**Steering servo for 1/5 scale off-road trucks**

**Who needs it and why**
- Owners of large petrol and electric trucks, replacing a worn or broken steering servo.
- Sold online by one brand. A return eats the profit of several sales, so it must survive parcel handling, wet running and a wheel jammed against a kerb.
- Middle price: cost matters, but less than returns.
- 10,000 a year.

**Performance at 7.4 V**
- Peak torque 3.92 N m; 353°/s unloaded.
- Rated torque 2.94 N m, held at a draw of 8.8 W.
- Commanded travel 60° each way. An electronic fault must not wind the linkage round.
- Free play at the output no more than 1°.

**Must fit**
- Chassis opening 67 × 31 mm, with four mounts on 74 × 17 mm, each seat 5.6 mm and open to the end.
- At most 42 mm below the mounting plane and 25 mm above it.
- Output: 15-tooth giant servo spline, 7.6 mm across and 4.8 mm long, with an M3 horn screw. The truck's horn is 25 mm long.
- Receiver supply of 6 to 7.4 V, 8.4 V with a full battery.
- Three-wire lead, at least 180 mm, with the universal 2.54 mm receiver plug.
- Mass up to 220 g.

**Environment**
- Outdoors: mud, puddles, hosing down, vibration, air from 0 to 40 °C.
- Owners should be able to reach the gears with a screwdriver.

**The maker**
- A small-drives firm with assembly, test, machining and gear cutting, and regular suppliers of castings, stampings, mouldings, extrusions, powder metal, rubber, springs, motors and electronics.

## Design

## What the truck asks of the output

At peak torque the 25 mm horn pushes with 3.92 / 0.025 = 157 N. This force acts at mid-spline, 20.3 mm above the mounting plane, so each mount sees about 157 × 20.3 / 17 / 2 = 94 N up or down.

The hard case for heat is holding: 7.7 W goes into the motor while nothing moves. The hard case for space is width. The body must stay under 31 mm, which limits both the motor and the largest gear.

## Choices that set the layout

| Question | Chosen | Alternative, and why it loses |
|---|---|---|
| Motor | Brushed, 24 × 29 mm | Brushless needs a three-phase bridge and rotor sensing, too much for a middle price |
| Reduction | Four spur meshes | Three meshes need about 6.1:1 each. With a 26 mm last wheel the pinion is 4.2 mm across: seven teeth at module 0.6, and no room for a 3 mm pin |
| Case round the motor | Aluminium | Nylon conducts about 0.3 W/mK. A 2 mm wall over the motor's 460 mm² of contact would add about 110 K at 7.7 W |
| Floor under the gears | Separate moulded deck | A floor in the aluminium piece rules out a plain extrusion |
| Output support | Two ball bearings | A plain nylon bore would slide under about 350 N, and its wear would become free play |

The motor, the board and the potentiometer's body lie below the mounting plane, and most of the gears above it. The case has four layers: bottom cover 4.4 mm, middle case 32.1, gear deck 4.5 and gear cover 16.

## Motor and gears: 231 to 1

The motor alone runs at 14,600 rpm, of which I leave 1,000 to gear drag. Speed then asks for 13,600 × 6 / 353 = 231:1. I allow 63% efficiency, about 0.89 a mesh. The motor gives 33.5 mN m at 7.05 A, so at the 5.7 A that the controller allows, the output gives 0.0335 × 5.7 / 7.05 × 231 × 0.63 = 3.94 N m. With 1.05 Ω in the motor and 0.05 Ω in lead and bridge, the plug then carries 5.7² × 1.1 / 7.4 = 4.8 A.

A 26 mm motor of 13,600 rpm, with 27 mN m at 5.3 A, would leave nothing for drag, and give about 3.8 N m at the 5.1 A that lead and bridge let through. The 3 mm more go into magnets and core. These fill at most 18 of 26 mm, beside the winding's ends, commutator and bearings, so they grow at least 21 / 18 = 1.17 times, and the torque squared per watt with them. The winding asks for (33.5² / 52.2) / (27² / 39.2) = 1.16 times.

| Mesh | Teeth | Module | Centres, mm |
|---|---|---|---|
| Motor to first gear | 13:79 | 0.3 | 13.8 |
| First to second | 15:59 | 0.4 | 14.8 |
| Second to third | 13:46 | 0.5 | 14.8 |
| Third to output | 15:41 | 0.6 | 16.8 |

The first and third gears share one 3 mm pin. The second stands on a far pin 1 mm beyond the motor's axis. Its wheel is a bell over the hood that covers the motor pinion.

The last mesh carries 3.92 / 0.0123 = 319 N on 5.1 mm of face, so both members are case-hardened steel. The first two wheels carry about 13 and 43 N and are brass. Tooth stress in all meshes, and the brass's wear, have yet to be worked out.

## Output bearings and end stops

The bearings sit 11.75 mm apart. The upper one, a 688, takes the horn's force and part of the tooth force: (157 × 19.15 + 319 / cos 20° × 3.3) / 11.75 = 351 N, against a static rating of 592 N. The lower one, a 687, takes about 340 of 510 N. It sits inside the gear's hub on a hollow spigot of the deck, through which the potentiometer's shaft reaches the gear. A shim sets the end play.

A 2.5 mm spring pin in the output gear meets lugs in the cover at 90° each way. At peak torque it carries 3.92 / 0.0092 = 426 N; in single shear it is good for half its 4.38 kN rating.

## Getting 8.1 W out

At 2.7 A the motor's 1.05 Ω gives 7.7 W, and the torque is 0.0335 × 2.7 / 7.05 × 231 = 2.96 N m without help from friction. Lead and board bring the draw to 8.1 W. Two saddles in the case lie 0.2 mm off the can, and conductive silicone fills the gap. It adds 0.2 K/W, or 2 K. The whole outside is about 0.0147 m²; at 12 W/m²K it would run some 46 K above the air if it were evenly warm. The nylon layers stay cooler, so the aluminium runs hotter than that. The winding warms too, and copper gains 0.39% of resistance per K: 55 K warmer, 2.7 A draws 2.7² × (1.05 × 1.215 + 0.05) + 0.1 = 9.8 W, which keeps the outside about 55 K above the air. The winding must be hotter than the outside, so it draws more still; how much needs the motor's thermal data. Friction that helps to hold lowers both.

## Keeping water out

- Three case joints each have a 0.8 mm O-ring in a 0.62 mm groove. The ring is stretched by 3.7%, so it stays in place upside down.
- One O-ring seals the shaft, nylon washers seal the outside screw heads, and a squeezed rubber grommet seals the lead.
- Two short screws hold the bottom cover's long sides on their seal.

## Materials and processes at 10,000 a year

| Piece | Material | Process, and what it asks |
|---|---|---|
| Middle case | Aluminium 6063-T6 | Extruded, sawn, machined, anodised; one constant section |
| Gear cover, gear deck | PA6-GF30 | Injection moulded with draft; gear and dowel seats finished in one set-up |
| Bottom cover | PA6-GF30 | Injection moulded |
| Output gear, third gear | 16MnCr5 | Metal injection moulded, hardened, ground; forms that a hob can't reach |
| First and second pinions | 16MnCr5 | Turned, hobbed, hardened; a stub lets the hob run out |
| First and second wheels | Brass C360 | Turned and hobbed |
| Motor pinion | 42CrMo4 | Turned and hobbed from tempered bar |
| Pin bushes | Brass C360 | Turned |
| Coupler | Acetal | Injection moulded |
| Control board | FR4 | Etched and populated |
| Grommet | NBR | Compression moulded |
| Board pad, label | Foam, PET | Die-cut |

Two dowels set the cover on the deck, so these two pieces alone fix the gear centres. The motor, potentiometer, bearings, gear pins, seals, screws and plug are bought.

## Sensing, board and wires

A 5 kΩ potentiometer of 220° covers the 180° between the stops. A sprung coupler joins it to the output gear without lost motion. The board lies across the open bottom of the middle case and is soldered to the motor's tabs. It limits the motor's current to 5.7 A, also at 8.4 V, and the plug's draw to 5 A, and cuts the motor to 2.7 A after 2 s of stall. The firmware for this isn't in the model yet. A capacitor on the board smooths the chopping, so that the plug carries only the mean. The potentiometer's wires end in a small plug. No wire crosses a moving joint.

## Assembly and repair

1. Screw the motor and potentiometer under the deck, and lower it onto the middle case.
2. Fit the pins, first gear, shim and output gear, then the second and third gears and the upper bearing, all greased.
3. Fit the gear cover and its two top screws.
4. From below, inject the silicone, slide in the grommet and board, and solder the motor.
5. Fit the bottom cover with four long case screws and two short ones.

To reach the gears, the owner takes out the four case screws and two top screws. The short screws keep the bottom cover on. Changing the motor means unsoldering it and cutting it free of the silicone.

## Check against the brief

| Target | Verdict |
|---|---|
| Peak 3.92 N m | Not shown: 3.94 N m at an assumed 63% efficiency, with 5.7 A in the motor and its winding cold. If tests show under about 68%, the motor is too weak when warm and must change |
| 353°/s | Not shown: it holds up to a gear drag of 1,000 / 14,600 × 32 = 2.2 mN m at the motor, where 32 mN m is its stall torque behind lead and bridge; the drag is to be tested and, if higher, the motor wound faster |
| Rated 2.94 N m at 8.8 W | Met by calculation with the winding cold, 2.96 N m at a draw of 8.1 W. Missed for long holds at the full 2.7 A, where the warm winding takes at least 9.8 W; how far friction lowers that, and long holds in cool air, are to be tested. Missed for long holds at 40 °C: the controller cuts back further at 75 °C, where the outside sheds only about 35 × 12 × 0.0147 = 6.2 W. Without friction's help, the cut starts in air of about 20 °C or cooler |
| 60° each way, no winding round | 60° met, stops at 90°. No winding round isn't shown: if the current limit fails at 8.4 V, a lug takes at least 3.94 × 7.6 / 5.7 / 0.0092 = 571 N. Its stress is to be worked out; the lugs' strength under impact to be tested |
| Free play 1° | To be tested; estimated at 0.8° |
| Opening 67 × 31 mm | Met by the body, 65.5 × 29.6 mm. The grommet stands 3.6 mm out, so the lead end goes in first, tilted, and needs free room below the opening |
| 42 mm below, 25 mm above | Met, 41 and 22.7 mm |
| Mounts, spline, horn screw | Met: 74 × 17 mm with open 5.6 mm seats; 15 teeth, 7.6 × 4.8 mm; M3, 8 mm deep |
| Supply to 8.4 V | Not shown until firmware holds the draw to the plug's 5 A; unchecked, stall takes 8.4 / 1.1 = 7.6 A |
| Gears reached with a screwdriver | Met, six screws |
| Lead 180 mm, universal plug | Met, about 210 mm |
| 220 g | Not shown: estimated at about 210 g with the lead, to be weighed |
| Water, vibration, parcel handling | To be tested |
| Wheel jammed against a kerb | Not shown; the shock on teeth and pins is to be worked out, then tested |
| Middle price | Not costed |

Weak spots, which stay open:

- With the greased gears at 75% efficiency, rather than the cautious 63%, turning steadily against 2.94 N m takes about 3.6 A and is allowed for about 5 s, the heat of 2 s of stall. For long, the limit is about 2.2 N m.
- Stall draws an estimated 4.8 A at 7.4 V, through a plug rated for 5 A peak, for up to 2 s. Below about 7.15 V, or at 7.4 V with the winding more than about 10 K warmer, the 5 A limit on the draw lowers the peak torque; 55 K warmer, it is about 3.65 N m.
- The second brass wheel should wear first.
- A link ball 5.3 mm above the spline raises the upper bearing's load to about 450 N.
- The far pin's post is cut back to let the first gear drop in, which leaves a 0.8 mm wall on that side, whose stress must be calculated.

For long holds at 40 °C, or in milder air if friction helps too little, and for long turning, I know no cheap cure: would you accept less than 2.94 N m there? If not, the motor must give more torque per watt, or the case shed more heat.

design.py (build123d, millimetres) builds the pieces and their assembly, and ends with product, the parts list, where each made piece names the folder of its shop programs. Its other words: bodies: what moves as one, the first standing still; joins: how the copies of a body hold; joints: a tree, each at 0 in the pose drawn; stops: copies that meet at the end of a range; couples: gears, screws, belts and cables; cables: drawn only; order: each copy with the way it comes from, and how far; show: about six seconds of the product at work; in_place: wound, tied or threaded where it sits; yearly: how many are made in a year; spec: the ratings, loads, sizes and flows of such a product; drives: what moves each axis; tools: tool points with their payload; tolerances: datums, sizes and fits that matter, by piece. Part 1 of 2:

FILE: design.py
"""Giant-class digital steering servo: four case layers, four spur meshes, 15-tooth output."""
import math

from build123d import *


# Case layers, from the floor up; the lead leaves at +x
LENGTH, WIDTH, CORNER_R = 65.5, 29.6, 1
SHELL_L, SHELL_W = LENGTH - 0.4, WIDTH - 0.4  # the moulded layers at their seams
BASE_H, CASE_H, DECK_H, COVER_H = 4.4, 32.1, 4.5, 16
CASE_Z = BASE_H
DECK_Z = CASE_Z + CASE_H
COVER_Z = DECK_Z + DECK_H
TOP_Z = COVER_Z + COVER_H
DRAFT, INNER_DRAFT, SHUT_OFF = 1, 0.6, 3  # degrees
LEAD_IN, SMALL_EDGE, BORE_EDGE = 0.3, 0.2, 0.15

# Gear train: module, teeth of pinion and wheel, shift of pinion and wheel
MESH_1 = 0.3, 13, 79, 0.4, -0.4  # motor to gear 1
MESH_2 = 0.4, 15, 59, 0.4, -0.4  # gear 1 to gear 2
MESH_3 = 0.5, 13, 46, 0.4, -0.3  # gear 2 to gear 3
MESH_4 = 0.6, 15, 41, 0.35, -0.35  # gear 3 to output
PRESSURE_ANGLE, BACKLASH = 20, 0.03
OUTPUT_X = MESH_4[0] * (MESH_4[1] + MESH_4[2]) / 2  # the centre pin stands at x = 0
MOTOR_X = -MESH_1[0] * (MESH_1[1] + MESH_1[2]) / 2
FAR_X = -MESH_2[0] * (MESH_2[1] + MESH_2[2]) / 2  # the far pin stands beyond the motor, so that gear 1 drops past its post
RATIO = math.prod(wheel / pinion for _, pinion, wheel, *_ in (MESH_1, MESH_2, MESH_3, MESH_4))
TRAVEL = 90  # each way to the stops; pulses of 900 to 2100 us command 60 each way

# Gear cover outside, heights from its seam
SHOULDER_FAR, SHOULDER_PEAK, SHOULDER_LEAD, SHOULDER_R = 9, 15.2, 11.4, 0.3
HOOD_DRAFT, HOOD_FAR_R, HOOD_LEAD_R, PEAK_R = 2, 2, 0.8, 8  # the hood's edges are blended wider toward the far end
HOOD_FAR_W, HOOD_PEAK_W, HOOD_LEAD_W = 25, 28.4, 25.8  # over the tabs' ends, and at the top screws
RAMP_FAR_X, RAMP_LEAD_X, RAMP_FOOT = -21.4, 24.8, 34.4  # the ramps leave the top face, and end 2 under the shoulders
BOSS_D, BOSS_H = 13.2, 0.6
LABEL_X, LABEL_L, LABEL_W, LABEL_T, LABEL_R, LABEL_SINK = -5.6, 19.6, 15.2, 0.2, 0.5, 0.3
TABS_L, TAB_T = 80.6, 4
MOUNT_L, MOUNT_W, MOUNT_D, MOUNT_SLOT = 74, 17, 5.6, 3.2  # giant servo mounting pattern
TAB_RIB_T, TAB_RIB_H, TAB_RIB_L, TAB_RIB_NOSE = 1.4, 2.4, 7.2, 0.6

# Screws; the outside ones are driven to 150 N (M2) and 200 N (case screws), which is 17 MPa on their seats
CASE_SCREW_X, CASE_SCREW_Y, CASE_SCREW_D, CASE_SCREW_L = 28.8, 10.8, 2.5, 46
CASE_SCREW_Z, CASE_SCREW_HOLE, CASE_SCREW_PILOT, PILOT_DEPTH, CASE_HEAD_BORE = 2.5, 2.8, 2.1, 8.3, 5.2
TOP_SCREW_X, TOP_SCREW_Y, TOP_SCREW_SINK, M2_HEAD_BORE = OUTPUT_X / 2, 11.7, 1.6, 4.3
BASE_SCREW_X, BASE_SCREW_Y, BASE_SCREW_Z, BASE_TAP_DEPTH = -3, 11.3, 2, 4.5  # hold the bottom cover's long sides on their seal
TOP_COLUMN_R, TOP_COLUMN_BORE, TOP_COLUMN_OPEN = 2.2, 2.6, 0.6  # half columns under the top screws, open to the output gear
M2, M2_PITCH, M2_HOLE, M2_PILOT, SHORT_SCREW_L, TOP_SCREW_L, TOP_TAP_DEPTH = 2, 0.4, 2.2, 1.7, 6, 25, 7.5
M2_HEAD, CASE_SCREW_HEAD, POT_SCREW_HEAD = (4, 1.6), (4.8, 2.07, 2), (3.8, 1.66, 1.6)  # across, high, and a tapping screw's point
CASE_SCREWS = [(sx * CASE_SCREW_X, sy * CASE_SCREW_Y) for sx in (1, -1) for sy in (1, -1)]
TOP_SCREWS = [(TOP_SCREW_X, sy * TOP_SCREW_Y) for sy in (1, -1)]
BASE_SCREWS = [(BASE_SCREW_X, sy * BASE_SCREW_Y) for sy in (1, -1)]

# Two dowels set the gear cover on the deck; their holes are cut in the same set-ups as the seats of the gears
DOWEL_D, DOWEL_L, DOWEL_X, DOWEL_Y, DOWEL_BOSS_R = 2, 6, 29.5, 7.6, 1.7  # ISO 2338
DOWEL_PRESS, DOWEL_PLAY, DOWEL_SLOT, DOWEL_ROOM = 0.02, 0.02, 0.3, 3.5  # tight in the deck; a hole and a slot in the cover
DOWELS = [(sx * DOWEL_X, DOWEL_Y) for sx in (1, -1)]

# Seals
GROOVE_X, GROOVE_Y, GROOVE_R, GROOVE_W, GROOVE_DEPTH = 31.05, 13.1, 2.25, 1, 0.62  # inner wall of the three case grooves
SEAL_BORE, SEAL_CORD = 53, 0.8  # stretched by 3.7% round that wall, so that the rings stay in either way up
SEAL_WASHER_T, SEAL_WASHER_PLAY, M2_WASHER_D, CASE_WASHER_D = 0.3, 0.05, 4, 5  # flat seals, captive under the outside screws' heads
SHAFT_RING_CORD, SHAFT_RING_BORE, SHAFT_RING_DEPTH, SHAFT_HOLE = 0.8, 9.3, 1, 8.3

# Middle case
CASE_WALL, CASE_EDGE = 2, 0.3
PORT_D, PORT_SLIT, COLUMN_R = 3, 1.4, 2.7  # open screw ports in the corners
SADDLE_L, SADDLE_GAP, RIB_R = 10, 0.2, 2
FILLER_L, FILLER_H = 9.6, 24  # leads the motor's heat across the gap into each saddle, 0.2 K/W in all
NOTCH_W, NOTCH_H = 7.4, 4.2  # for the grommet
BORE_L, BORE_W = LENGTH - 2 * CASE_WALL, WIDTH - 2 * CASE_WALL

# Lips that lead the layers onto each other
LIP_H, LIP_PLAY, CASE_PLAY, END_LIP_W, SIDE_LIPS = 1.2, 0.1, 0.2, 14.4, [(-22.3, 5), (2.7, 5), (18, 13)]  # (x, length)
RIM_L, RIM_W = BORE_L - 2, BORE_W - 2  # inside of the bottom cover's rim and of the lips

# Bottom cover
HEAD_RELIEF, HEAD_RELIEF_R = 0.7, 2.8
BASE_FLOOR, FLOOR_R, HEAD_BOSS_R, SIDE_BOSS_R = 1.8, 0.6, 3.9, 3.3

# Gear deck, heights from its lower seam
DECK_FLOOR, FLOOR_DROP, DECK_PADS, DECK_RIB = 0.9, 0.9, 2.8, 1.4  # the floor hangs into the middle case; pads under it seat the motor
TRAY_L, TRAY_W, TRAY_LIP_H = 60.2, 24.2, 1
PINION_ROOM_D, PINION_ROOM_H, DOME_D, DOME_H = 5.7, 4.1, 9.2, 5.7  # hood over the motor pinion
POST_D, POST_H, FAR_SEAT_DEPTH = 5.6, 9.1, 2.7  # carries the far pin
SPIGOT_FOOT_D, SPIGOT_BORE = 8.6, 3.4  # carries the lower bearing
SPIGOT_RIB_H, SPIGOT_RIB_PITCH, END_RIB_Y = 3.4, 3, 2.4  # ribs that take the spigot's side force to the walls
TIP_ROOM, SEAT_WALL = 0.35, 1.2  # round the gears' tips; round the motor screws and the potentiometer

# Gear cover inside
COVER_WALL, COVER_ROOF, COVER_RIB, BOSS_WALL = 1.45, 2, 1.2, 1.4
STOP_LUG_T, STOP_LUG_Y, STOP_LUG_LIFT, STOP_NEST, SCREW_PAD_T = 3.8, 7.4, 0.5, 0.6, 2
COVER_RIB_H, SCREW_PAD, SCREW_PAD_R, STOP_GAP = 1.5, 9.6, 3.3, 0.05

# Pins, bushes and washers
PIN_D, CENTRE_PIN_L, FAR_PIN_L = 3, 19.8, 11.8  # needle rollers DIN 5402
STOP_PIN_D, STOP_PIN_L, STOP_PIN_WALL, STOP_PIN_SLOT = 2.5, 8, 0.5, 0.3  # ISO 8752
STOP_PIN_R, STOP_PIN_DEPTH = 9.2, 4.5
BUSH_D, BUSH_L, BUSH_PROUD = 5, 3.2, 0.3
BUSH_PRESS, STUB_PRESS, SHAFT_PRESS = 0.05, 0.04, 0.04
RUN_PLAY, BUSH_BORE_PLAY, MOTOR_PLAY, END_PLAY = 0.03, 0.02, 0.06, 0.2
WASHER_D, WASHER_T, WASHER_PLAY = 5, 0.3, 0.1
SHIM_D, SHIM_T = 9, 0.2  # under the lower bearing; picked from 0.1 to 0.5 to leave the output 0.05 to 0.15 of end play

# Compound gears
WHEEL_1_FACE, PINION_1_FACE, STUB_1_D = 1.8, 3, 4.7
WHEEL_2_FACE, BELL_D, BELL_BORE, BELL_H, BELL_WEB = 2.5, 15, 11, 8, 2
PINION_2_FACE, STUB_2_D, STUB_PROUD, WHEEL_MOUTH = 3.4, 4.9, 0.1, 0.25
PINION_3_FACE, WHEEL_3_FACE, MOTOR_PINION_FACE = 5.5, 3, 2.8

# Output gear, heights from the end of its hub
JOURNAL_D, SHAFT_TOP = 8, 23.3
HUB_D, HUB_H, HUB_SINK, OUTPUT_FACE = 17.5, 2, 0.6, 5.6  # the hub carries the lower bearing down into the deck
NECK_D, NECK_R, NECK_TOP = 9.2, 0.4, 11.5
TEETH_TOP = HUB_H + OUTPUT_FACE
SPLINE_TEETH, SPLINE_D, SPLINE_L = 15, 7.6, 4.8  # 15T giant servo spline
VEE_DEPTH, VEE_R = 0.55, 0.1  # right-angled vees, moulded
HORN_THREAD, HORN_THREAD_L, HORN_PITCH = 3, 8, 0.5  # M3 for the horn screw, depth
UPPER_BEARING, LOWER_BEARING = (JOURNAL_D, 16, 4), (7, 14, 3.5)  # 688 and 687, both open: bore, outside, width
JOURNAL_FIT, SPIGOT_FIT = JOURNAL_D - 0.01, LOWER_BEARING[0] - 0.02  # both inner rings slide on by hand
SEAT_FIT = LOWER_BEARING[1] - 0.01  # a light press
BEARING_RING, BEARING_PLAY = 0.9, 0.1  # inner ring's thickness and end play of the output
RELIEF_D, RELIEF_DEPTH = 11.6, 0.15  # keeps the cover off the upper bearing's inner ring
RECESS_D, RECESS_DEPTH, CORE_D, CORE_DEPTH = 12.8, 3.9, 4, 10.5  # the cored neck clears the potentiometer's shaft
KEY_L, KEY_W, KEY_R, KEY_DEPTH = 9, 9.4, 0.4, 6.2  # pocket for the coupler

# Coupler: its leaves and cross bars are sprung by the grip, 5 N on each flat and 2 N at each pip, so that it slides with no lost motion
COUPLER_T, LEAF_L, LEAF_T, PIP_R = 2, 7, 0.8, 0.6
COUPLER_GRIP, COUPLER_FLOAT = 0.04, 0.2  # a side

# Motor and potentiometer
VOLTS, STALL_TORQUE, HORN_R = 7.4, 3.92, 25  # N m at the output; the truck's steering horn
MOTOR_RPM, MOTOR_TORQUE, MOTOR_OHMS, HOLD_AMPS = 14600, 0.0335, 1.05, 2.7  # unloaded; N m at stall; what the controller cuts back to
DRAG_RPM, LEAD_OHMS, BOARD_WATTS = 1000, 0.05, 0.1  # left for the gears' drag; lead and bridge; controller and potentiometer
STALL_AMPS = round(VOLTS / MOTOR_OHMS, 1)
MOTOR_D, MOTOR_L, MOTOR_BOSS_D, MOTOR_BOSS_H, MOTOR_SHAFT_D, MOTOR_SHAFT_L = 24, 29, 6.2, 1.7, 2, 6.4
MOTOR_SCREW_Y, MOTOR_THREAD_L, MOTOR_TAB_Y, MOTOR_TAB = 8.5, 3, 7.5, (1.8, 0.4, 2.6)
POT_D, POT_H, POT_SHAFT_D, POT_FLATS, POT_FLATS_L, POT_SHAFT_L = 13, 5, 3, 1.8, 4, 12
POT_EAR_X, POT_EAR_W, POT_EAR_T, POT_SCREW_L = 9.5, 4.4, 0.8, 6.5
POT_LUG_Y, POT_LUG_PITCH, POT_LUG = 5, 2.5, (1.2, 0.3, 3)
SOCKET_AT, SOCKET, SOCKET_PITCH, SOCKET_OFFSET, SOCKET_WALL = (20, 9.4), (6, 3.5, 4.5), 1.5, 0.45, 0.5  # JST ZH header for its wires
SOCKET_PIN_D, SOCKET_PIN_L, SOCKET_TAIL, SOCKET_KEY, POT_PLUG_H = 0.5, 4, 2, 0.6, 5.3

# Board, pad, grommet, lead and plug
BOARD_L, BOARD_W, BOARD_T, BOARD_NOTCH_R, BOARD_SIDE_R, BOARD_MOTOR_HOLE = 58.8, 23, 1.2, 4.2, 3.6, 7
TAB_HOLE, LEAD_HOLE, POT_HOLE, LEAD_PITCH = 2.1, 1.1, 0.73, 3
TAB_HOLES = [(MOTOR_X, sy * MOTOR_TAB_Y) for sy in (1, -1)]
LEAD_HOLES = [(18, k * LEAD_PITCH) for k in (1, 0, -1)]  # signal, plus, ground
POT_HOLES = [(SOCKET_AT[0] + k * SOCKET_PITCH, SOCKET_AT[1]) for k in (-1, 0, 1)]  # ground, wiper, 5 V
PAD_X, PAD_L, PAD_W, PAD_T, PAD_R = 8, 30, 14, 2, 2
FLANGE_LAP, FLANGE_T, NOSE_L, GROMMET_SQUEEZE = 1, 1.2, 2.4, 0.25
WIRE_D = 1.6
WIRE_HOLE, WIRE_WEB, POT_WIRE_D = 1.4, 0.6, 0.9
WIRE_Z = CASE_Z + NOTCH_H / 2
PLUG_L, PLUG_W, PLUG_T, PLUG_KEY, PLUG_PITCH = 14, 7.9, 2.7, 0.7, 2.54  # universal (JR) receiver plug
COLLAR_L, COLLAR_W, COLLAR_STEP = 4, 8.5, 0.5
CONTACT, CONTACT_L, PLUG_FRONT = 1.7, 12.4, 0.8
PLUG_AT, PLUG_HEADING, PLUG_DIP, PLUG_ROLL = (39, -93, 8.6), 173, 20, 120
LEAD_WAY = [(49, -3, 5.5, 25), (63, -5, 6, 45), (80, -7, 7, 55), (96, -11.5, 8.5, 75), (107, -19, 10, 85), (112, -32, 11, 90),
            (115, -49, 12, 95), (107, -69, 12.5, 110), (94, -86, 12.5, 120), (79, -94, 12, 120), (64, -96, 11.5, 120)]  # x, y, z, twist

# Heights in the product
GEAR_1_Z = DECK_Z + DECK_FLOOR + BUSH_PROUD
PINION_1_TOP = GEAR_1_Z + STUB_PROUD + WHEEL_1_FACE + PINION_1_FACE
GEAR_3_Z = PINION_1_TOP + WASHER_T
GEAR_3_TOP = GEAR_3_Z + PINION_3_FACE + WHEEL_3_FACE
GEAR_2_Z = DECK_Z + POST_H + WASHER_T
BELL_TOP = GEAR_2_Z + STUB_PROUD + BELL_WEB
COVER_BUSH_Z = GEAR_3_TOP + WASHER_T + END_PLAY
OUTPUT_Z = COVER_Z - HUB_SINK
COUPLER_Z = OUTPUT_Z + KEY_DEPTH - COUPLER_T
BEARING_SEAT_Z = OUTPUT_Z + NECK_TOP + UPPER_BEARING[2] + BEARING_PLAY
MOTOR_Z, POT_Z = DECK_Z - DECK_PADS, DECK_Z - FLOOR_DROP
BOARD_Z = CASE_Z - BOARD_T
# Seats in the gear cover: x, diameter, floor above the seam
BEARING_SEAT = OUTPUT_X, UPPER_BEARING[1], BEARING_SEAT_Z - COVER_Z
BUSH_SEATS = [(x, BUSH_D - BUSH_PRESS, COVER_BUSH_Z + BUSH_L - COVER_Z) for x in (0, FAR_X)]
SEAT_MOUTH = COVER_BUSH_Z + BUSH_PROUD - COVER_Z
# Seats in the gear deck: x, diameter, mouth above the lower seam, depth
DECK_SEATS = [(FAR_X, PIN_D + BUSH_BORE_PLAY, POST_H, FAR_SEAT_DEPTH), (0, BUSH_D - BUSH_PRESS, DECK_FLOOR, BUSH_L - BUSH_PROUD)]
SPIGOT_Z, SPIGOT_H = OUTPUT_Z - SHIM_T - DECK_Z, LOWER_BEARING[2]

ON = Align.CENTER, Align.CENTER, Align.MIN
UNDER = Align.CENTER, Align.CENTER, Align.MAX


def pinion_of(mesh):
    return mesh[0], mesh[1], mesh[3]


def wheel_of(mesh):
    return mesh[0], mesh[2], mesh[4]


def tip_d(module, teeth, shift):
    return module * (teeth + 2 + 2 * shift)


def polar(radius, angle):
    return radius * math.cos(angle), radius * math.sin(angle)


def gear_outline(module, teeth, shift):
    """Involute teeth with round roots; one tooth points to +x."""
    alpha = math.radians(PRESSURE_ANGLE)
    base, tip = module * teeth / 2 * math.cos(alpha), tip_d(module, teeth, shift) / 2
    root, foot = tip - 2.25 * module, tip - 2.02 * module

    def half_tooth(radius):
        roll = math.acos(min(base / radius, 1))
        on_pitch = (math.pi / 2 + 2 * shift * math.tan(alpha) - BACKLASH / module) / teeth
        return on_pitch + math.tan(alpha) - alpha - math.tan(roll) + roll

    radii = [foot + (tip - foot) * k / 5 for k in range(6)]
    step = 2 * math.pi / teeth
    with BuildSketch() as outline:
        with BuildLine():
            for at in (k * step for k in range(teeth)):
                rising = [polar(r, at - half_tooth(r)) for r in radii]
                falling = [polar(r, at + half_tooth(r)) for r in reversed(radii)]
                Spline(rising)
                ThreePointArc(rising[-1], polar(tip, at), falling[0])
                Spline(falling)
                ThreePointArc(falling[-1], polar(root, at + step / 2), polar(foot, at + step - half_tooth(foot)))
        make_face()
    return outline.sketch


def corner_blocks(radius, places=CASE_SCREWS):
    """What fills the corners, round the case screws or the dowels."""
    with BuildSketch() as blocks:
        for x, y in places:
            with Locations((x + math.copysign(3, x), y + math.copysign(3, y))):
                RectangleRounded(2 * radius + 6, 2 * radius + 6, radius)
    return blocks.sketch


def side_blocks(radius, places):
    """What ties the screws along the sides to the walls."""
    with BuildSketch() as blocks:
        with Locations([(x, y + math.copysign(2, y)) for x, y in places]):
            SlotCenterToCenter(4, 2 * radius, rotation=90)
    return blocks.sketch


def round_groove(out):
    """The outline that lies so far outside the inner wall of the case grooves."""
    with BuildSketch() as outline:
        RectangleRounded(2 * (GROOVE_X + out), 2 * (GROOVE_Y + out), GROOVE_R + out)
    return outline.sketch


def seal_groove():
    with BuildSketch() as groove:
        add(round_groove(GROOVE_W))
        add(round_groove(0), mode=Mode.SUBTRACT)
    return groove.sketch


def case_room(play=0):
    """Inside of the middle case, between its corner columns, saddles and ribs."""
    with BuildSketch() as room:
        Rectangle(BORE_L - 2 * play, BORE_W - 2 * play)
        add(corner_blocks(COLUMN_R + LIP_PLAY + play), mode=Mode.SUBTRACT)
        with Locations((MOTOR_X, 0)):
            Rectangle(SADDLE_L + 2 * play, WIDTH, mode=Mode.SUBTRACT)
            Circle(MOTOR_D / 2 + SADDLE_GAP - play)
        add(side_blocks(RIB_R + play, TOP_SCREWS + BASE_SCREWS), mode=Mode.SUBTRACT)
    return room.sketch


def case_lips():
    """Lips that enter the middle case between its ports, saddles and ribs."""
    with BuildSketch() as lips:
        Rectangle(BORE_L - 2 * CASE_PLAY, END_LIP_W)
        for x, length in SIDE_LIPS:
            with Locations((x, 0)):
                Rectangle(length, BORE_W - 2 * CASE_PLAY)
        Rectangle(RIM_L, RIM_W, mode=Mode.SUBTRACT)
    return lips.sketch


def hood_end(side, blend, wall, roof, foot):
    """The hood from the top screws to one end; its ramp runs on into the shoulders."""
    with BuildPart() as hood:
        with BuildSketch(Plane.XZ) as ramps:
            Polygon((wall / 2 - RAMP_FOOT, SHOULDER_FAR - roof - 2), (RAMP_FOOT - wall / 2, SHOULDER_LEAD - roof - 2), (RAMP_LEAD_X - wall / 2, COVER_H - roof),
                    (RAMP_FAR_X + wall / 2, COVER_H - roof), align=None)
            fillet(ramps.vertices().group_by(Axis.Y)[-1], blend + SMALL_EDGE)
        extrude(amount=WIDTH, both=True)
        with BuildSketch(Plane.XY.offset(foot)) as plan:
            flank = [(-TABS_L / 2, HOOD_FAR_W / 2 - wall), (TOP_SCREW_X, HOOD_PEAK_W / 2 - wall), (TABS_L / 2, HOOD_LEAD_W / 2 - wall)]
            Polygon(*[(x, -y) for x, y in flank], *reversed(flank), align=None)
            fillet(plan.vertices().group_by(Axis.X)[1], PEAK_R)
        extrude(amount=COVER_H, taper=HOOD_DRAFT, mode=Mode.INTERSECT)
        if not wall:
            fillet([e for e in hood.edges() if e.bounding_box().max.Z > COVER_H - 1 and abs(e.center().Y) > 1], blend)
        Box(SHELL_L - 2 * wall - 1, WIDTH, COVER_H + 1, align=ON, mode=Mode.INTERSECT)
        split(bisect_by=Plane.YZ.offset(TOP_SCREW_X), keep=Keep.TOP if side > 0 else Keep.BOTTOM)
    return hood.part


def cover_form(wall=0, roof=0, draft=DRAFT):
    """Gabled shoulders with the tapered hood on them; with wall and roof, the room inside."""
    end, foot = SHELL_L / 2, SHOULDER_FAR - roof - 3
    with BuildPart() as shoulders:
        with BuildSketch():
            RectangleRounded(SHELL_L - 2 * wall, SHELL_W - 2 * wall, CORNER_R)
        extrude(amount=COVER_H, taper=draft)
        with BuildSketch(Plane.XZ) as gable:
            Polygon((-end - 1, -1), (end + 1, -1), (end, SHOULDER_LEAD - roof), (TOP_SCREW_X, SHOULDER_PEAK - roof), (-end, SHOULDER_FAR - roof), align=None)
            fillet(gable.vertices().sort_by(Axis.Y)[-1], PEAK_R)
        extrude(amount=WIDTH, both=True, mode=Mode.INTERSECT)
        if not wall:
            fillet([e for e in shoulders.edges() if e.bounding_box().min.Z > foot and abs(e.center().Y) > 1], SHOULDER_R)
    with BuildPart() as form:
        add(shoulders.part)
        add(hood_end(-1, HOOD_FAR_R, wall, roof, foot))
        add(hood_end(1, HOOD_LEAD_R, wall, roof, foot))
    return form.part


def cover_room():
    """The room for the gears, less the columns, bosses, ribs and stop lugs that stand in it."""
    ceiling, pad_z = COVER_H - COVER_ROOF, COVER_H - TOP_SCREW_SINK - SCREW_PAD_T
    with BuildPart() as room:
        add(cover_form(COVER_WALL, COVER_ROOF, INNER_DRAFT))
        for blocks in (corner_blocks(COLUMN_R), corner_blocks(DOWEL_BOSS_R, DOWELS)):
            extrude(blocks, amount=COVER_H, taper=-INNER_DRAFT, mode=Mode.SUBTRACT)
        with BuildSketch(Plane.XY.offset(SEAT_MOUTH)):  # bosses for the bearing and the bushes
            for x, d, _ in (BEARING_SEAT, *BUSH_SEATS):
                with Locations((x, 0)):
                    Circle(d / 2 + BOSS_WALL)
        extrude(amount=ceiling, taper=-DRAFT, mode=Mode.SUBTRACT)
        with BuildSketch(Plane.XY.offset(ceiling - COVER_RIB_H)):  # ribs that tie them to each other and to the walls
            with Locations(((FAR_X + OUTPUT_X) / 2, 0)):
                Rectangle(OUTPUT_X - FAR_X, COVER_RIB)
            with Locations((0, 0), (FAR_X, 0)):
                Rectangle(COVER_RIB, WIDTH)
        extrude(amount=COVER_ROOF, taper=-DRAFT, mode=Mode.SUBTRACT)
        with BuildSketch(Plane.XY.offset(pad_z)):  # pads under the top screws
            shift = SCREW_PAD / 2 - SCREW_PAD_R
            with Locations([(x + shift, y + math.copysign(shift, y)) for x, y in TOP_SCREWS]):
                RectangleRounded(SCREW_PAD, SCREW_PAD, SCREW_PAD_R)
        extrude(amount=COVER_H - pad_z, taper=-DRAFT, mode=Mode.SUBTRACT)
        with BuildSketch():  # half columns that carry them down to the deck
            add(side_blocks(TOP_COLUMN_R, TOP_SCREWS))
            with Locations((TOP_SCREW_X - TOP_COLUMN_OPEN, 0)):
                Rectangle(LENGTH, 2 * WIDTH, align=(Align.MIN, Align.CENTER), mode=Mode.SUBTRACT)
        extrude(amount=pad_z, taper=-INNER_DRAFT, mode=Mode.SUBTRACT)
        with BuildSketch():
            with Locations(TOP_SCREWS):
                Circle(TOP_COLUMN_BORE / 2)
        extrude(amount=pad_z, taper=INNER_DRAFT)
        with BuildSketch(Plane.XY.offset(OUTPUT_Z + TEETH_TOP + STOP_LUG_LIFT - COVER_Z)):  # lugs with a nest for the stop pin
            with Locations((OUTPUT_X - STOP_PIN_D / 2 + STOP_NEST, 0)):
                Rectangle(STOP_LUG_T + STOP_NEST, WIDTH, align=(Align.MAX, Align.CENTER))
            Rectangle(LENGTH, 2 * STOP_LUG_Y, mode=Mode.SUBTRACT)
            with Locations((OUTPUT_X, 0)):
                Circle(UPPER_BEARING[1] / 2 + LEAD_IN + LIP_PLAY, mode=Mode.SUBTRACT)
            with Locations([(OUTPUT_X + STOP_GAP / 2, sy * STOP_PIN_R) for sy in (1, -1)]):
                Circle(STOP_PIN_D / 2 + STOP_GAP, mode=Mode.SUBTRACT)
        extrude(amount=ceiling, taper=-INNER_DRAFT, mode=Mode.SUBTRACT)
    return room.part


def dowel_holes(d):
    """In the cover: a hole beside the output, and at the far end a slot that points at it."""
    with BuildSketch() as holes:
        with Locations(DOWELS[0]):
            Circle(d / 2)
        with Locations(DOWELS[1]):
            SlotCenterToCenter(DOWEL_SLOT, d)
    return holes.sketch


def make_gear_cover():
    with BuildPart() as cover:
        add(cover_form())
        with BuildSketch():  # mounting tabs with open seats
            RectangleRounded(TABS_L, SHELL_W, CORNER_R)
            with GridLocations(MOUNT_L, MOUNT_W, 2, 2):
                Circle(MOUNT_D / 2, mode=Mode.SUBTRACT)
            with GridLocations(TABS_L, MOUNT_W, 2, 2):
                Rectangle(TABS_L - MOUNT_L, MOUNT_SLOT, mode=Mode.SUBTRACT)
        extrude(amount=TAB_T, taper=DRAFT)
        with BuildSketch(Plane.XZ):  # a rib on each tab
            Polygon((SHELL_L / 2 - 0.5, TAB_T), (SHELL_L / 2 + TAB_RIB_L, TAB_T), (SHELL_L / 2 + TAB_RIB_L, TAB_T + TAB_RIB_NOSE),
                    (SHELL_L / 2 - 0.5, TAB_T + TAB_RIB_H), align=None)
            mirror(about=Plane.YZ)
        extrude(amount=TAB_RIB_T / 2, both=True)
        with BuildSketch(Plane.XY.offset(COVER_H)):  # boss round the shaft
            with Locations((OUTPUT_X, 0)):
                Circle(BOSS_D / 2)
        extrude(amount=BOSS_H, taper=SHUT_OFF)
        with BuildSketch(Plane.XY.offset(COVER_H)):  # recess for the label
            with Locations((LABEL_X, 0)):
                RectangleRounded(LABEL_L + 0.3, LABEL_W + 0.3, LABEL_R)
        extrude(amount=-LABEL_SINK, mode=Mode.SUBTRACT)
        add(cover_room(), mode=Mode.SUBTRACT)
        for x, d, floor in (BEARING_SEAT, *BUSH_SEATS):
            with Locations((x, 0, SEAT_MOUTH)):
                Cylinder(d / 2, floor - SEAT_MOUTH, align=ON, mode=Mode.SUBTRACT)
                Cone(d / 2 + LEAD_IN, d / 2, LEAD_IN, align=ON, mode=Mode.SUBTRACT)
        with Locations((OUTPUT_X, 0, BEARING_SEAT[2])):  # relief, shaft ring pocket and shaft hole
            Cylinder(RELIEF_D / 2, RELIEF_DEPTH, align=ON, mode=Mode.SUBTRACT)
            Cylinder(SHAFT_RING_BORE / 2, SHAFT_RING_DEPTH, align=ON, mode=Mode.SUBTRACT)
            Cylinder(SHAFT_HOLE / 2, COVER_ROOF + BOSS_H, align=ON, mode=Mode.SUBTRACT)
        with Locations([(x, y, COVER_H - TOP_SCREW_SINK) for x, y in TOP_SCREWS]):
            Cylinder(M2_HEAD_BORE / 2, COVER_ROOF, align=ON, mode=Mode.SUBTRACT)
            Cylinder(M2_HOLE / 2, SCREW_PAD_T, align=UNDER, mode=Mode.SUBTRACT)
        for x, y in CASE_SCREWS:  # pilot holes, cored deeper under the higher shoulder
            with BuildSketch():
                with Locations((x, y)):
                    Circle(CASE_SCREW_PILOT / 2)
            extrude(amount=PILOT_DEPTH + (SHOULDER_LEAD - SHOULDER_FAR if x > 0 else 0), taper=INNER_DRAFT, mode=Mode.SUBTRACT)
        with Locations(CASE_SCREWS):
            Cone(CASE_SCREW_HOLE / 2, CASE_SCREW_PILOT / 2 - 0.05, LEAD_IN, align=ON, mode=Mode.SUBTRACT)
        extrude(dowel_holes(DOWEL_D + DOWEL_PLAY), amount=DOWEL_ROOM, mode=Mode.SUBTRACT)
    return cover.part


def pinion_room():
    """Seat of the motor's boss and the room above it, which one core pin forms from below."""
    with BuildPart() as room:
        with BuildSketch(Plane.XY.offset(PINION_ROOM_H)):
            with Locations((MOTOR_X, 0)):
                Circle(PINION_ROOM_D / 2)
        extrude(amount=-PINION_ROOM_H, taper=-SHUT_OFF)
        with Locations((MOTOR_X, 0, 0)):
            Cylinder((MOTOR_BOSS_D + MOTOR_PLAY) / 2, DECK_PADS, align=UNDER)
    return room.part


def make_gear_deck():
    wheel_1_room, wheel_2_room = (tip_d(*wheel_of(mesh)) / 2 + TIP_ROOM for mesh in (MESH_1, MESH_2))
    with BuildPart() as deck:
        with BuildSketch():
            RectangleRounded(SHELL_L, SHELL_W, CORNER_R)
        extrude(amount=DECK_H, taper=DRAFT)
        with BuildSketch(Plane.XY.offset(DECK_H)):  # lips that enter the gear cover
            Rectangle(SHELL_L - 2 * (COVER_WALL + LIP_PLAY), SHELL_W - 2 * (COVER_WALL + LIP_PLAY))
            add(corner_blocks(COLUMN_R + 2 * LIP_PLAY), mode=Mode.SUBTRACT)
            add(corner_blocks(DOWEL_BOSS_R + LEAD_IN + LIP_PLAY, DOWELS), mode=Mode.SUBTRACT)
            with Locations((TOP_SCREW_X, 0), (0, 0), (FAR_X, 0)):
                Rectangle(TOP_SCREW_X + 1, WIDTH, mode=Mode.SUBTRACT)
            Rectangle(TRAY_L - 1, TRAY_W - 1, mode=Mode.SUBTRACT)
        extrude(amount=TRAY_LIP_H)
        chamfer(deck.edges().group_by(Axis.Z)[-1].filter_by(lambda e: abs(e.center().X) > GROOVE_X - 0.1 or abs(e.center().Y) > GROOVE_Y - 0.1), LEAD_IN)
        with BuildSketch(Plane.XY.offset(DECK_FLOOR)):  # tray for the gears
            Rectangle(TRAY_L, TRAY_W)
            add(corner_blocks(COLUMN_R), mode=Mode.SUBTRACT)
            add(corner_blocks(DOWEL_BOSS_R + LEAD_IN, DOWELS), mode=Mode.SUBTRACT)
            add(side_blocks(TOP_COLUMN_R, TOP_SCREWS), mode=Mode.SUBTRACT)
            Circle(wheel_1_room)
            with Locations((FAR_X, 0)):
                Circle(wheel_2_room)
        extrude(amount=DECK_H + TRAY_LIP_H, taper=-INNER_DRAFT, mode=Mode.SUBTRACT)
        with BuildSketch(Plane.XY.offset(SPIGOT_RIB_H)):  # ribs from the spigot to the side walls and the end wall
            with Locations([(OUTPUT_X + k * SPIGOT_RIB_PITCH, 0) for k in (-1, 0, 1)]):
                Rectangle(DECK_RIB, TRAY_W + 1)
            with Locations([(OUTPUT_X, sy * END_RIB_Y) for sy in (1, -1)]):
                Rectangle(TRAY_L / 2 + 0.5 - OUTPUT_X, DECK_RIB, align=(Align.MIN, Align.CENTER))
        extrude(amount=DECK_FLOOR - SPIGOT_RIB_H, taper=-DRAFT)
        extrude(case_room(CASE_PLAY), amount=-FLOOR_DROP)  # the floor locates the deck in the middle case
        extrude(seal_groove(), amount=GROOVE_DEPTH, mode=Mode.SUBTRACT)
        extrude(Plane.XY.offset(DECK_H) * seal_groove(), amount=-GROOVE_DEPTH, mode=Mode.SUBTRACT)
        with BuildSketch(Plane.XY.offset(-FLOOR_DROP)):  # pads that seat the motor, and the boss of the centre bush
            with Locations((MOTOR_X, 0)):
                Circle(DOME_D / 2)
                Rectangle(DECK_RIB, 2 * MOTOR_SCREW_Y)
                with GridLocations(0, 2 * MOTOR_SCREW_Y, 1, 2):
                    Circle(M2_HOLE / 2 + SEAT_WALL)
            Circle(BUSH_D / 2 + BOSS_WALL)
        extrude(amount=FLOOR_DROP - DECK_PADS, taper=DRAFT)
        with Locations((OUTPUT_X, 0, -FLOOR_DROP)):  # ring that centres the potentiometer
            Cylinder(POT_D / 2 + SEAT_WALL, LIP_H, align=UNDER)
        with BuildSketch(Plane.XY.offset(-FLOOR_DROP)):  # boss for its screw
            with Locations((OUTPUT_X + POT_EAR_X, 0)):
                Circle(POT_EAR_W / 2)
        extrude(amount=POT_EAR_T - POT_H, taper=DRAFT)
        with Locations((OUTPUT_X, 0, -FLOOR_DROP)):
            Cylinder(POT_D / 2 + LIP_PLAY / 2, LIP_H, align=UNDER, mode=Mode.SUBTRACT)
        with Locations((OUTPUT_X + POT_EAR_X, 0, DECK_FLOOR)):
            Cylinder(M2_PILOT / 2, DECK_FLOOR + FLOOR_DROP + POT_H, align=UNDER, mode=Mode.SUBTRACT)
        for x, d, low, top in ((MOTOR_X, DOME_D, DECK_FLOOR, DOME_H), (FAR_X, POST_D, DOME_H, POST_H), (OUTPUT_X, SPIGOT_FOOT_D, DECK_FLOOR, SPIGOT_Z)):
            with BuildSketch(Plane.XY.offset(top)):  # hood over the pinion, the post on it, and the foot of the bearing spigot
                with Locations((x, 0)):
                    Circle(d / 2)
            extrude(amount=low - top, taper=-INNER_DRAFT)
        with BuildSketch(Plane.XY.offset(DECK_FLOOR)):  # hood and post are cut back, so that gear 1 drops straight onto its pin
            Circle(wheel_1_room)
        extrude(amount=POST_H, taper=-INNER_DRAFT, mode=Mode.SUBTRACT)
        with Locations((OUTPUT_X, 0, SPIGOT_Z)):
            Cylinder(SPIGOT_FIT / 2, SPIGOT_H, align=ON)
        chamfer(deck.edges().filter_by(GeomType.CIRCLE).filter_by(lambda e: abs(e.radius - SPIGOT_FIT / 2) < 1e-6).sort_by(Axis.Z)[-1], LEAD_IN)
        with BuildSketch(Plane.XY.offset(SPIGOT_Z + SPIGOT_H)):
            with Locations((OUTPUT_X, 0)):
                Circle(SPIGOT_BORE / 2)
        extrude(amount=-SPIGOT_Z - SPIGOT_H - FLOOR_DROP, taper=-INNER_DRAFT, mode=Mode.SUBTRACT)
        add(pinion_room(), mode=Mode.SUBTRACT)
        for x, d, top, depth in DECK_SEATS:
            with Locations((x, 0, top)):
                Cylinder(d / 2, depth, align=UNDER, mode=Mode.SUBTRACT)
                Cone(d / 2, d / 2 + LEAD_IN, LEAD_IN, align=UNDER, mode=Mode.SUBTRACT)
        with Locations([(x, y, DECK_H) for x, y in DOWELS]):
            Hole((DOWEL_D - DOWEL_PRESS) / 2, DOWEL_L / 2)
        with Locations(CASE_SCREWS):
            Hole(CASE_SCREW_HOLE / 2)
        with Locations(*TOP_SCREWS, (MOTOR_X, MOTOR_SCREW_Y), (MOTOR_X, -MOTOR_SCREW_Y)):
            Hole(M2_HOLE / 2)
    return deck.part


def case_section():
    """Extruded tube with screw ports in its corners, saddles for the motor and ribs for the top and base screws."""
    with BuildSketch() as bore:
        add(case_room())
        for x, y in CASE_SCREWS:
            with Locations(Location((x, y), math.degrees(math.atan2(-math.copysign(1, y), -math.copysign(1, x))))):
                Circle(PORT_D / 2)
                Rectangle(2 * COLUMN_R, PORT_SLIT, align=(Align.MIN, Align.CENTER))
        fillet(bore.vertices().filter_by(lambda v: abs(abs(v.X) - BORE_L / 2) < 1e-6 or abs(abs(v.Y) - BORE_W / 2) < 1e-6), 0.5)
    with BuildSketch() as section:
        RectangleRounded(LENGTH, WIDTH, CORNER_R)
        add(bore.sketch, mode=Mode.SUBTRACT)
    return section.sketch


def make_middle_case():
    with BuildPart() as case:
        extrude(case_section(), amount=CASE_H)
        ends = case.faces().filter_by(Axis.Z)
        chamfer([edge for face in ends for edge in face.outer_wire().edges()], CASE_EDGE)
        with Locations([(x, y, CASE_H) for x, y in TOP_SCREWS]):
            Hole(M2 / 2, TOP_TAP_DEPTH)
        with Locations(BASE_SCREWS):
            Cylinder(M2 / 2, BASE_TAP_DEPTH, align=ON, mode=Mode.SUBTRACT)
        with Locations((LENGTH / 2, 0, 0)):
            Box(4 * CASE_WALL, NOTCH_W, NOTCH_H, align=ON, mode=Mode.SUBTRACT)
    return case.part


def make_bottom_cover():
    with BuildPart() as base:
        with BuildSketch(Plane.XY.offset(BASE_H)):
            RectangleRounded(SHELL_L, SHELL_W, CORNER_R)
        extrude(amount=-BASE_H, taper=DRAFT)
        extrude(corner_blocks(HEAD_RELIEF_R), amount=HEAD_RELIEF, taper=SHUT_OFF, mode=Mode.SUBTRACT)
        with BuildSketch(Plane.XY.offset(BASE_H)):  # room for the board
            Rectangle(RIM_L, RIM_W)
            add(corner_blocks(HEAD_BOSS_R), mode=Mode.SUBTRACT)
            with Locations(BASE_SCREWS):
                Circle(SIDE_BOSS_R, mode=Mode.SUBTRACT)
        extrude(amount=BASE_FLOOR - BASE_H, taper=DRAFT, mode=Mode.SUBTRACT)
        fillet(base.edges().filter_by_position(Axis.Z, BASE_FLOOR - 0.01, BASE_FLOOR + 0.01), FLOOR_R)
        with BuildSketch(Plane.XY.offset(BASE_H)):  # lips, parted at the grommet
            add(case_lips())
            with Locations((BORE_L / 2, 0)):
                Rectangle(2 * CASE_WALL, NOTCH_W + 2 * FLANGE_LAP + 0.6, mode=Mode.SUBTRACT)
        extrude(amount=LIP_H, taper=SHUT_OFF)
        extrude(Plane.XY.offset(BASE_H) * seal_groove(), amount=-GROOVE_DEPTH, mode=Mode.SUBTRACT)
        for places, seat, head, hole in ((CASE_SCREWS, CASE_SCREW_Z, CASE_HEAD_BORE, CASE_SCREW_HOLE), (BASE_SCREWS, BASE_SCREW_Z, M2_HEAD_BORE, M2_HOLE)):
            with Locations(places):
                Cylinder(head / 2, seat, align=ON, mode=Mode.SUBTRACT)
                Cylinder(hole / 2, BASE_H, align=ON, mode=Mode.SUBTRACT)
    return base.part


def make_label():
    with BuildPart() as label:
        with BuildSketch():
            RectangleRounded(LABEL_L, LABEL_W, LABEL_R)
        extrude(amount=LABEL_T)
    return label.part


def make_output_gear():
    spline_z = SHAFT_TOP - SPLINE_L
    with BuildPart() as output:
        with BuildSketch(Plane.XY.offset(HUB_H)):
            Circle(HUB_D / 2)
        extrude(amount=-HUB_H, taper=DRAFT)
        extrude(Plane.XY.offset(HUB_H) * gear_outline(*wheel_of(MESH_4)), amount=OUTPUT_FACE)
        with BuildSketch(Plane.XZ):  # neck, journal and spline blank
            Polygon((0, TEETH_TOP), (NECK_D / 2, TEETH_TOP), (NECK_D / 2, NECK_TOP), (JOURNAL_FIT / 2, NECK_TOP), (JOURNAL_FIT / 2, spline_z - LEAD_IN),
                    (SPLINE_D / 2, spline_z), (SPLINE_D / 2, SHAFT_TOP - SMALL_EDGE), (SPLINE_D / 2 - SMALL_EDGE, SHAFT_TOP), (0, SHAFT_TOP), align=None)
        revolve(axis=Axis.Z)
        fillet(output.edges().filter_by(GeomType.CIRCLE).filter_by(lambda e: abs(e.radius - NECK_D / 2) < 1e-6).sort_by(Axis.Z)[0], NECK_R)
        with BuildSketch(mode=Mode.PRIVATE) as vee:
            Polygon((0, 0), (1, -1), (1, 1), align=None)
            fillet(vee.vertices().sort_by(Axis.X)[0], VEE_R)
        with BuildSketch(Plane.XY.offset(spline_z)):
            with PolarLocations(SPLINE_D / 2 - VEE_DEPTH, SPLINE_TEETH):
                add(vee.sketch)
        extrude(amount=SPLINE_L, mode=Mode.SUBTRACT)
        with Locations((0, 0, SHAFT_TOP)):
            CounterSinkHole(HORN_THREAD / 2, HORN_THREAD / 2 + BORE_EDGE, HORN_THREAD_L, 90)
        with Locations((STOP_PIN_R, 0, TEETH_TOP)):
            CounterSinkHole(STOP_PIN_D / 2, STOP_PIN_D / 2 + BORE_EDGE, STOP_PIN_DEPTH, 90)
        Cylinder(SEAT_FIT / 2, LOWER_BEARING[2], align=ON, mode=Mode.SUBTRACT)
        Cone(SEAT_FIT / 2 + LEAD_IN, SEAT_FIT / 2, LEAD_IN, align=ON, mode=Mode.SUBTRACT)
        Cylinder(RECESS_D / 2, RECESS_DEPTH, align=ON, mode=Mode.SUBTRACT)
        with BuildSketch():
            RectangleRounded(KEY_L, KEY_W, KEY_R)
        extrude(amount=KEY_DEPTH, mode=Mode.SUBTRACT)
        fillet(output.edges().filter_by_position(Axis.Z, KEY_DEPTH - 0.01, KEY_DEPTH + 0.01), SMALL_EDGE)
        with BuildSketch():
            Circle(CORE_D / 2)
        extrude(amount=CORE_DEPTH, taper=DRAFT, mode=Mode.SUBTRACT)
    return output.part


def make_coupler():
    """Sprung Oldham frame: the shaft's flats slide along x between its two leaves, and four pips on its cross bars slide along y in the output gear."""
    slot, pip_x, pip_y = POT_FLATS - 2 * COUPLER_GRIP, KEY_L / 2 + COUPLER_GRIP - PIP_R, KEY_W / 2 - COUPLER_FLOAT - PIP_R
    with BuildPart() as coupler:
        with GridLocations(2 * pip_x, 2 * pip_y, 2, 2):
            Cylinder(PIP_R, COUPLER_T, align=ON)
        chamfer(coupler.edges().filter_by(GeomType.CIRCLE), LEAD_IN)
        with BuildSketch() as frame:
            Rectangle(LEAF_L, slot + 2 * LEAF_T)
            with GridLocations(LEAF_L + LEAF_T, 0, 2, 1):
                Rectangle(LEAF_T, 2 * pip_y)
            fillet(frame.vertices().filter_by(lambda v: abs(v.Y) < pip_y - 1), LEAD_IN)
            RectangleRounded(LEAF_L, slot, LEAD_IN, mode=Mode.SUBTRACT)
        extrude(amount=COUPLER_T)
        chamfer([edge for face in coupler.faces().filter_by(Axis.Z) for wire in face.inner_wires() for edge in wire.edges()], LEAD_IN)
    return coupler.part


def make_gear_3():
    with BuildPart() as gear:
        extrude(gear_outline(*pinion_of(MESH_4)), amount=PINION_3_FACE)
        extrude(Plane.XY.offset(PINION_3_FACE) * gear_outline(*wheel_of(MESH_3)), amount=WHEEL_3_FACE)
        Hole((PIN_D + RUN_PLAY) / 2)
    return gear.part


def make_wheel_1():
    with BuildPart() as wheel:
        extrude(gear_outline(*wheel_of(MESH_1)), amount=WHEEL_1_FACE)
        with Locations((0, 0, WHEEL_1_FACE)):
            CounterSinkHole((STUB_1_D - STUB_PRESS) / 2, STUB_1_D / 2 + WHEEL_MOUTH, counter_sink_angle=90)
    return wheel.part


def make_wheel_2():
    with BuildPart() as wheel:
        extrude(gear_outline(*wheel_of(MESH_2)), amount=WHEEL_2_FACE)
        Cylinder(BELL_D / 2, BELL_H, align=ON)
        chamfer(wheel.edges().group_by(Axis.Z)[-1], LEAD_IN)
        Cylinder(BELL_BORE / 2, BELL_H - BELL_WEB, align=ON, mode=Mode.SUBTRACT)
        with Locations((0, 0, BELL_H)):
            CounterSinkHole((STUB_2_D - STUB_PRESS) / 2, STUB_2_D / 2 + WHEEL_MOUTH, counter_sink_angle=90)
    return wheel.part


def pin_bore(d, length):
    """A through bore with both mouths chamfered."""
    with BuildPart() as bore:
        Cylinder(d / 2, length, align=ON)
        Cone(d / 2 + BORE_EDGE, d / 2, BORE_EDGE, align=ON)
        with Locations((0, 0, length)):
            Cone(d / 2, d / 2 + BORE_EDGE, BORE_EDGE, align=UNDER)
    return bore.part


def stub_pinion(mesh, face, stub_d, stub_l):
    """A pinion with a knurled stub that is pressed into its wheel."""
    with BuildPart() as pinion:
        Cylinder(stub_d / 2, stub_l, align=ON)
        chamfer(pinion.edges().group_by(Axis.Z)[0], SMALL_EDGE)
        extrude(Plane.XY.offset(stub_l) * gear_outline(*pinion_of(mesh)), amount=face)
        add(pin_bore(PIN_D + RUN_PLAY, stub_l + face), mode=Mode.SUBTRACT)
    return pinion.part


def make_pinion_1():
    return stub_pinion(MESH_2, PINION_1_FACE, STUB_1_D, WHEEL_1_FACE + STUB_PROUD)


def make_pinion_2():
    return stub_pinion(MESH_3, PINION_2_FACE, STUB_2_D, BELL_WEB + STUB_PROUD)


def make_motor_pinion():
    with BuildPart() as pinion:
        extrude(gear_outline(*pinion_of(MESH_1)), amount=MOTOR_PINION_FACE)
        add(pin_bore(MOTOR_SHAFT_D, MOTOR_PINION_FACE), mode=Mode.SUBTRACT)
    return pinion.part


def make_pin_bush():
    with BuildPart() as bush:
        Cylinder(BUSH_D / 2, BUSH_L, align=ON)
        chamfer(bush.edges().filter_by(GeomType.CIRCLE), SMALL_EDGE)
        add(pin_bore(PIN_D + BUSH_BORE_PLAY, BUSH_L), mode=Mode.SUBTRACT)
    return bush.part


def lead_outline():
    """The three joined wires of the flat lead, undersize so that the grommet grips and seals them."""
    with BuildSketch() as outline:
        Rectangle(2 * WIRE_D, WIRE_WEB)
        with GridLocations(WIRE_D, 0, 3, 1):
            Circle(WIRE_HOLE / 2)
    return outline.sketch

def make_grommet():
    """Squeezed all round in the notch of the end wall, whose outer face is x = 0."""
    with BuildPart() as grommet:
        with Locations((-CASE_WALL / 2, 0, -GROMMET_SQUEEZE)):
            Box(CASE_WALL, NOTCH_W + 2 * GROMMET_SQUEEZE, NOTCH_H + 2 * GROMMET_SQUEEZE, align=ON)
            with GridLocations(CASE_WALL + FLANGE_T, 0, 2, 1):
                Box(FLANGE_T, NOTCH_W + 2 * FLANGE_LAP, NOTCH_H + FLANGE_LAP + GROMMET_SQUEEZE, align=ON)
        with BuildSketch(Plane.YZ.offset(FLANGE_T)):  # nose that eases the bend of the lead
            with Locations((0, NOTCH_H / 2)):
                RectangleRounded(NOTCH_W, NOTCH_H - 0.2, 1.5)
        extrude(amount=NOSE_L, taper=SHUT_OFF)
        with BuildSketch(Plane.YZ):
            with Locations((0, NOTCH_H / 2)):
                add(lead_outline())
        extrude(amount=2 * NOSE_L, both=True, mode=Mode.SUBTRACT)
    return grommet.part


def make_board():
    with BuildPart() as board:
        with BuildSketch():
            Rectangle(BOARD_L, BOARD_W)
            add(corner_blocks(BOARD_NOTCH_R), mode=Mode.SUBTRACT)
            add(side_blocks(BOARD_SIDE_R, BASE_SCREWS), mode=Mode.SUBTRACT)
            for places, d in (([(MOTOR_X, 0)], BOARD_MOTOR_HOLE), (TAB_HOLES, TAB_HOLE), (LEAD_HOLES, LEAD_HOLE), (POT_HOLES, POT_HOLE)):
                with Locations(places):
                    Circle(d / 2, mode=Mode.SUBTRACT)
        extrude(amount=BOARD_T)
    return board.part


def make_board_pad():
    with BuildPart() as pad:
        with BuildSketch():
            RectangleRounded(PAD_L, PAD_W, PAD_R)
        extrude(amount=PAD_T)
    return pad.part


# Bought parts


def make_motor():
    """The front face is z = 0."""
    with BuildPart() as motor:
        Cylinder(MOTOR_D / 2, MOTOR_L, align=UNDER)
        fillet(motor.edges().group_by(Axis.Z)[-1], 0.8)
        Cylinder(MOTOR_BOSS_D / 2, MOTOR_BOSS_H, align=ON)
        chamfer(motor.edges().group_by(Axis.Z)[-1], LEAD_IN)
        Cylinder(MOTOR_SHAFT_D / 2 + 0.02, 2 * MOTOR_L - 2, mode=Mode.SUBTRACT)
        with Locations((0, 0, -MOTOR_L)):
            Cylinder(MOTOR_BOSS_D / 2, MOTOR_BOSS_H, align=UNDER)
            with GridLocations(0, 2 * MOTOR_TAB_Y, 1, 2):
                Box(*MOTOR_TAB, align=UNDER)
        with GridLocations(0, 2 * MOTOR_SCREW_Y, 1, 2):
            Cylinder(M2 / 2, MOTOR_THREAD_L, align=UNDER, mode=Mode.SUBTRACT)
    return motor.part


def make_motor_shaft():
    with BuildPart() as shaft:
        with Locations((0, 0, MOTOR_SHAFT_L)):
            Cylinder(MOTOR_SHAFT_D / 2, MOTOR_SHAFT_L + MOTOR_L - 1.1, align=UNDER)
            Cylinder((MOTOR_SHAFT_D + SHAFT_PRESS) / 2, MOTOR_PINION_FACE, align=UNDER)  # knurled for the pinion
        chamfer(shaft.edges().group_by(Axis.Z)[-1], 0.2)
    return shaft.part


def make_potentiometer():
    """The front face is z = 0."""
    with BuildPart() as pot:
        Cylinder(POT_D / 2, POT_H, align=UNDER)
        chamfer(pot.edges().group_by(Axis.Z)[-1], LEAD_IN)
        with BuildSketch(Plane.XY.offset(-POT_H)):  # mounting ear
            SlotCenterPoint((POT_EAR_X / 2, 0), (POT_EAR_X, 0), POT_EAR_W)
            with Locations((POT_EAR_X, 0)):
                Circle(M2_HOLE / 2, mode=Mode.SUBTRACT)
        extrude(amount=POT_EAR_T)
        with Locations((0, POT_LUG_Y, -POT_H)):
            with GridLocations(POT_LUG_PITCH, 0, 3, 1):
                Box(*POT_LUG, align=UNDER)
        Cylinder(POT_SHAFT_D / 2 + 0.02, POT_H - 1, align=UNDER, mode=Mode.SUBTRACT)
    return pot.part


def make_potentiometer_shaft():
    with BuildPart() as shaft:
        with Locations((0, 0, POT_SHAFT_L)):
            Cylinder(POT_SHAFT_D / 2, POT_SHAFT_L + POT_H - 1.1, align=UNDER)
            with GridLocations(0, POT_FLATS + POT_SHAFT_D, 1, 2):
                Box(POT_SHAFT_D, POT_SHAFT_D, POT_FLATS_L, align=UNDER, mode=Mode.SUBTRACT)
        chamfer(shaft.edges().group_by(Axis.Z)[-1], LEAD_IN)
    return shaft.part


def pot_plug_outline(play):
    """The plug's body, with two keys that run in slots of the socket's wall."""
    with BuildSketch() as outline:
        with Locations((0, -SOCKET_OFFSET)):
            Rectangle(SOCKET[0] - 2 * SOCKET_WALL - play, SOCKET[1] - 2 * SOCKET_WALL - play)
            with GridLocations(2 * SOCKET_PITCH, 0, 2, 1):
                Rectangle(SOCKET_KEY - play, SOCKET[1] / 2, align=(Align.CENTER, Align.MAX))
    return outline.sketch


def make_pot_socket():
    """It stands on z = 0; its tails are clipped under the board."""
    with BuildPart() as socket:
        with Locations((0, -SOCKET_OFFSET, 0)):
            Box(*SOCKET, align=ON)
        extrude(Plane.XY.offset(SOCKET_WALL) * pot_plug_outline(0), amount=SOCKET[2], mode=Mode.SUBTRACT)
        with Locations([(k * SOCKET_PITCH, 0, -SOCKET_TAIL) for k in (-1, 0, 1)]):
            Cylinder(SOCKET_PIN_D / 2, SOCKET_TAIL + SOCKET_PIN_L, align=ON)
    return socket.part


def make_pot_plug():
    with BuildPart() as plug:
        extrude(pot_plug_outline(LIP_PLAY), amount=POT_PLUG_H)
        chamfer(plug.edges().group_by(Axis.Z)[0], BORE_EDGE)
        with GridLocations(SOCKET_PITCH, 0, 3, 1):
            Hole(SOCKET_PIN_D / 2)
    return plug.part


def make_gap_filler():
    """As it sets between the motor's can and a saddle; the motor's axis is z."""
    with BuildPart() as filler:
        with BuildSketch():
            Circle(MOTOR_D / 2 + SADDLE_GAP)
            Circle(MOTOR_D / 2, mode=Mode.SUBTRACT)
            Rectangle(FILLER_L, WIDTH, align=(Align.CENTER, Align.MIN), mode=Mode.INTERSECT)
        extrude(amount=FILLER_H / 2, both=True)
    return filler.part


def make_ring(bore, outside, width):
    with BuildPart() as ring:
        Cylinder(outside / 2, width, align=ON)
        Hole(bore / 2)
    return ring.part


def make_bearing_inner(bore, outside, width):
    return make_ring(bore, bore + 2 * BEARING_RING, width)


def make_bearing_outer(bore, outside, width):
    """Outer ring with the balls and their cage, which lie a little below its faces."""
    with BuildPart() as ring:
        Cylinder(outside / 2, width, align=ON)
        chamfer(ring.edges().filter_by(GeomType.CIRCLE), 0.15)
        with Locations((0, 0, 0), (0, 0, width)):
            Cylinder(outside / 2 - 0.6, 0.4, mode=Mode.SUBTRACT)
        Hole(bore / 2 + BEARING_RING + 0.02)
    return ring.part


def make_pin(d, length):
    with BuildPart() as pin:
        Cylinder(d / 2, length, align=ON)
        chamfer(pin.edges().filter_by(GeomType.CIRCLE), d / 10)
    return pin.part


def make_spring_pin():
    """Its slot lies in the line of the load."""
    with BuildPart() as pin:
        Cylinder(STOP_PIN_D / 2, STOP_PIN_L, align=ON)
        chamfer(pin.edges().filter_by(GeomType.CIRCLE), STOP_PIN_WALL / 2)
        Hole(STOP_PIN_D / 2 - STOP_PIN_WALL)
        with Locations((0, -STOP_PIN_D / 2, 0)):
            Box(STOP_PIN_SLOT, STOP_PIN_D, STOP_PIN_L, align=ON, mode=Mode.SUBTRACT)
    return pin.part


def make_o_ring(bore, cord):
    with BuildPart() as ring:
        Torus((bore + cord) / 2, cord / 2)
    return ring.part


def make_case_seal():
    """An O-ring as it lies stretched round the inner wall of its groove."""
    path = round_groove(SEAL_CORD / 2).wire()
    with BuildPart() as seal:
        with BuildSketch(Plane(path @ 0, z_dir=path % 0)):
            Circle(SEAL_CORD / 2)
        sweep(path=path)
    return seal.part


def make_pan_screw(d, length, head_d, head_h, point=0):
    """Pan head with a cross recess; a tapping screw has a point."""
    tip, taper = (0.1 * d, point) if point else (0.38 * d, 0.12 * d)
    with BuildPart() as screw:
        with BuildSketch(Plane.XZ):
            with BuildLine():
                rim = Polyline((0.3 * head_d, head_h), (0, head_h), (0, -length), (tip, -length), (d / 2, taper - length), (d / 2, 0), (head_d / 2, 0), (head_d / 2, 0.4 * head_h))
                TangentArc(rim @ 1, rim @ 0, tangent=(0, 1))
            make_face()
        revolve(axis=Axis.Z)
        for plane in (Plane.XZ, Plane.YZ):
            with BuildSketch(plane):
                Polygon((-0.28 * head_d, head_h), (-0.15 * d, 0.25 * head_h), (0.15 * d, 0.25 * head_h), (0.28 * head_d, head_h), align=None)
            extrude(amount=0.13 * d, both=True, mode=Mode.SUBTRACT)
    return screw.part


def make_plug():
    """The wires enter at x = 0; the keyed face is -z, the latch windows are in +z."""
    with BuildPart() as plug:
        with BuildSketch(Plane.YZ) as nose:
            Rectangle(PLUG_W, PLUG_T)
            chamfer(nose.vertices().group_by(Axis.Y)[0], PLUG_KEY)
        extrude(amount=PLUG_L)
        with Locations((COLLAR_L / 2, 0, PLUG_T / 2)):
            Box(COLLAR_L, COLLAR_W, PLUG_T + COLLAR_STEP, align=UNDER)
        with GridLocations(0, PLUG_PITCH, 1, 3):
            Box(2 * (PLUG_L - PLUG_FRONT), CONTACT, CONTACT, mode=Mode.SUBTRACT)
            Box(2 * PLUG_L, 0.9, 0.9, mode=Mode.SUBTRACT)
            with Locations((PLUG_L / 2 + 0.5, 0, 0)):
                Box(2, CONTACT, PLUG_T, align=ON, mode=Mode.SUBTRACT)
    return plug.part


def make_plug_contact():
    """Crimp socket for a 0.64 mm square pin."""
    with BuildPart() as contact:
        with BuildSketch(Plane.YZ):
            Rectangle(CONTACT, CONTACT)
            Rectangle(0.7, 0.7, mode=Mode.SUBTRACT)
        extrude(amount=CONTACT_L)
    return contact.part
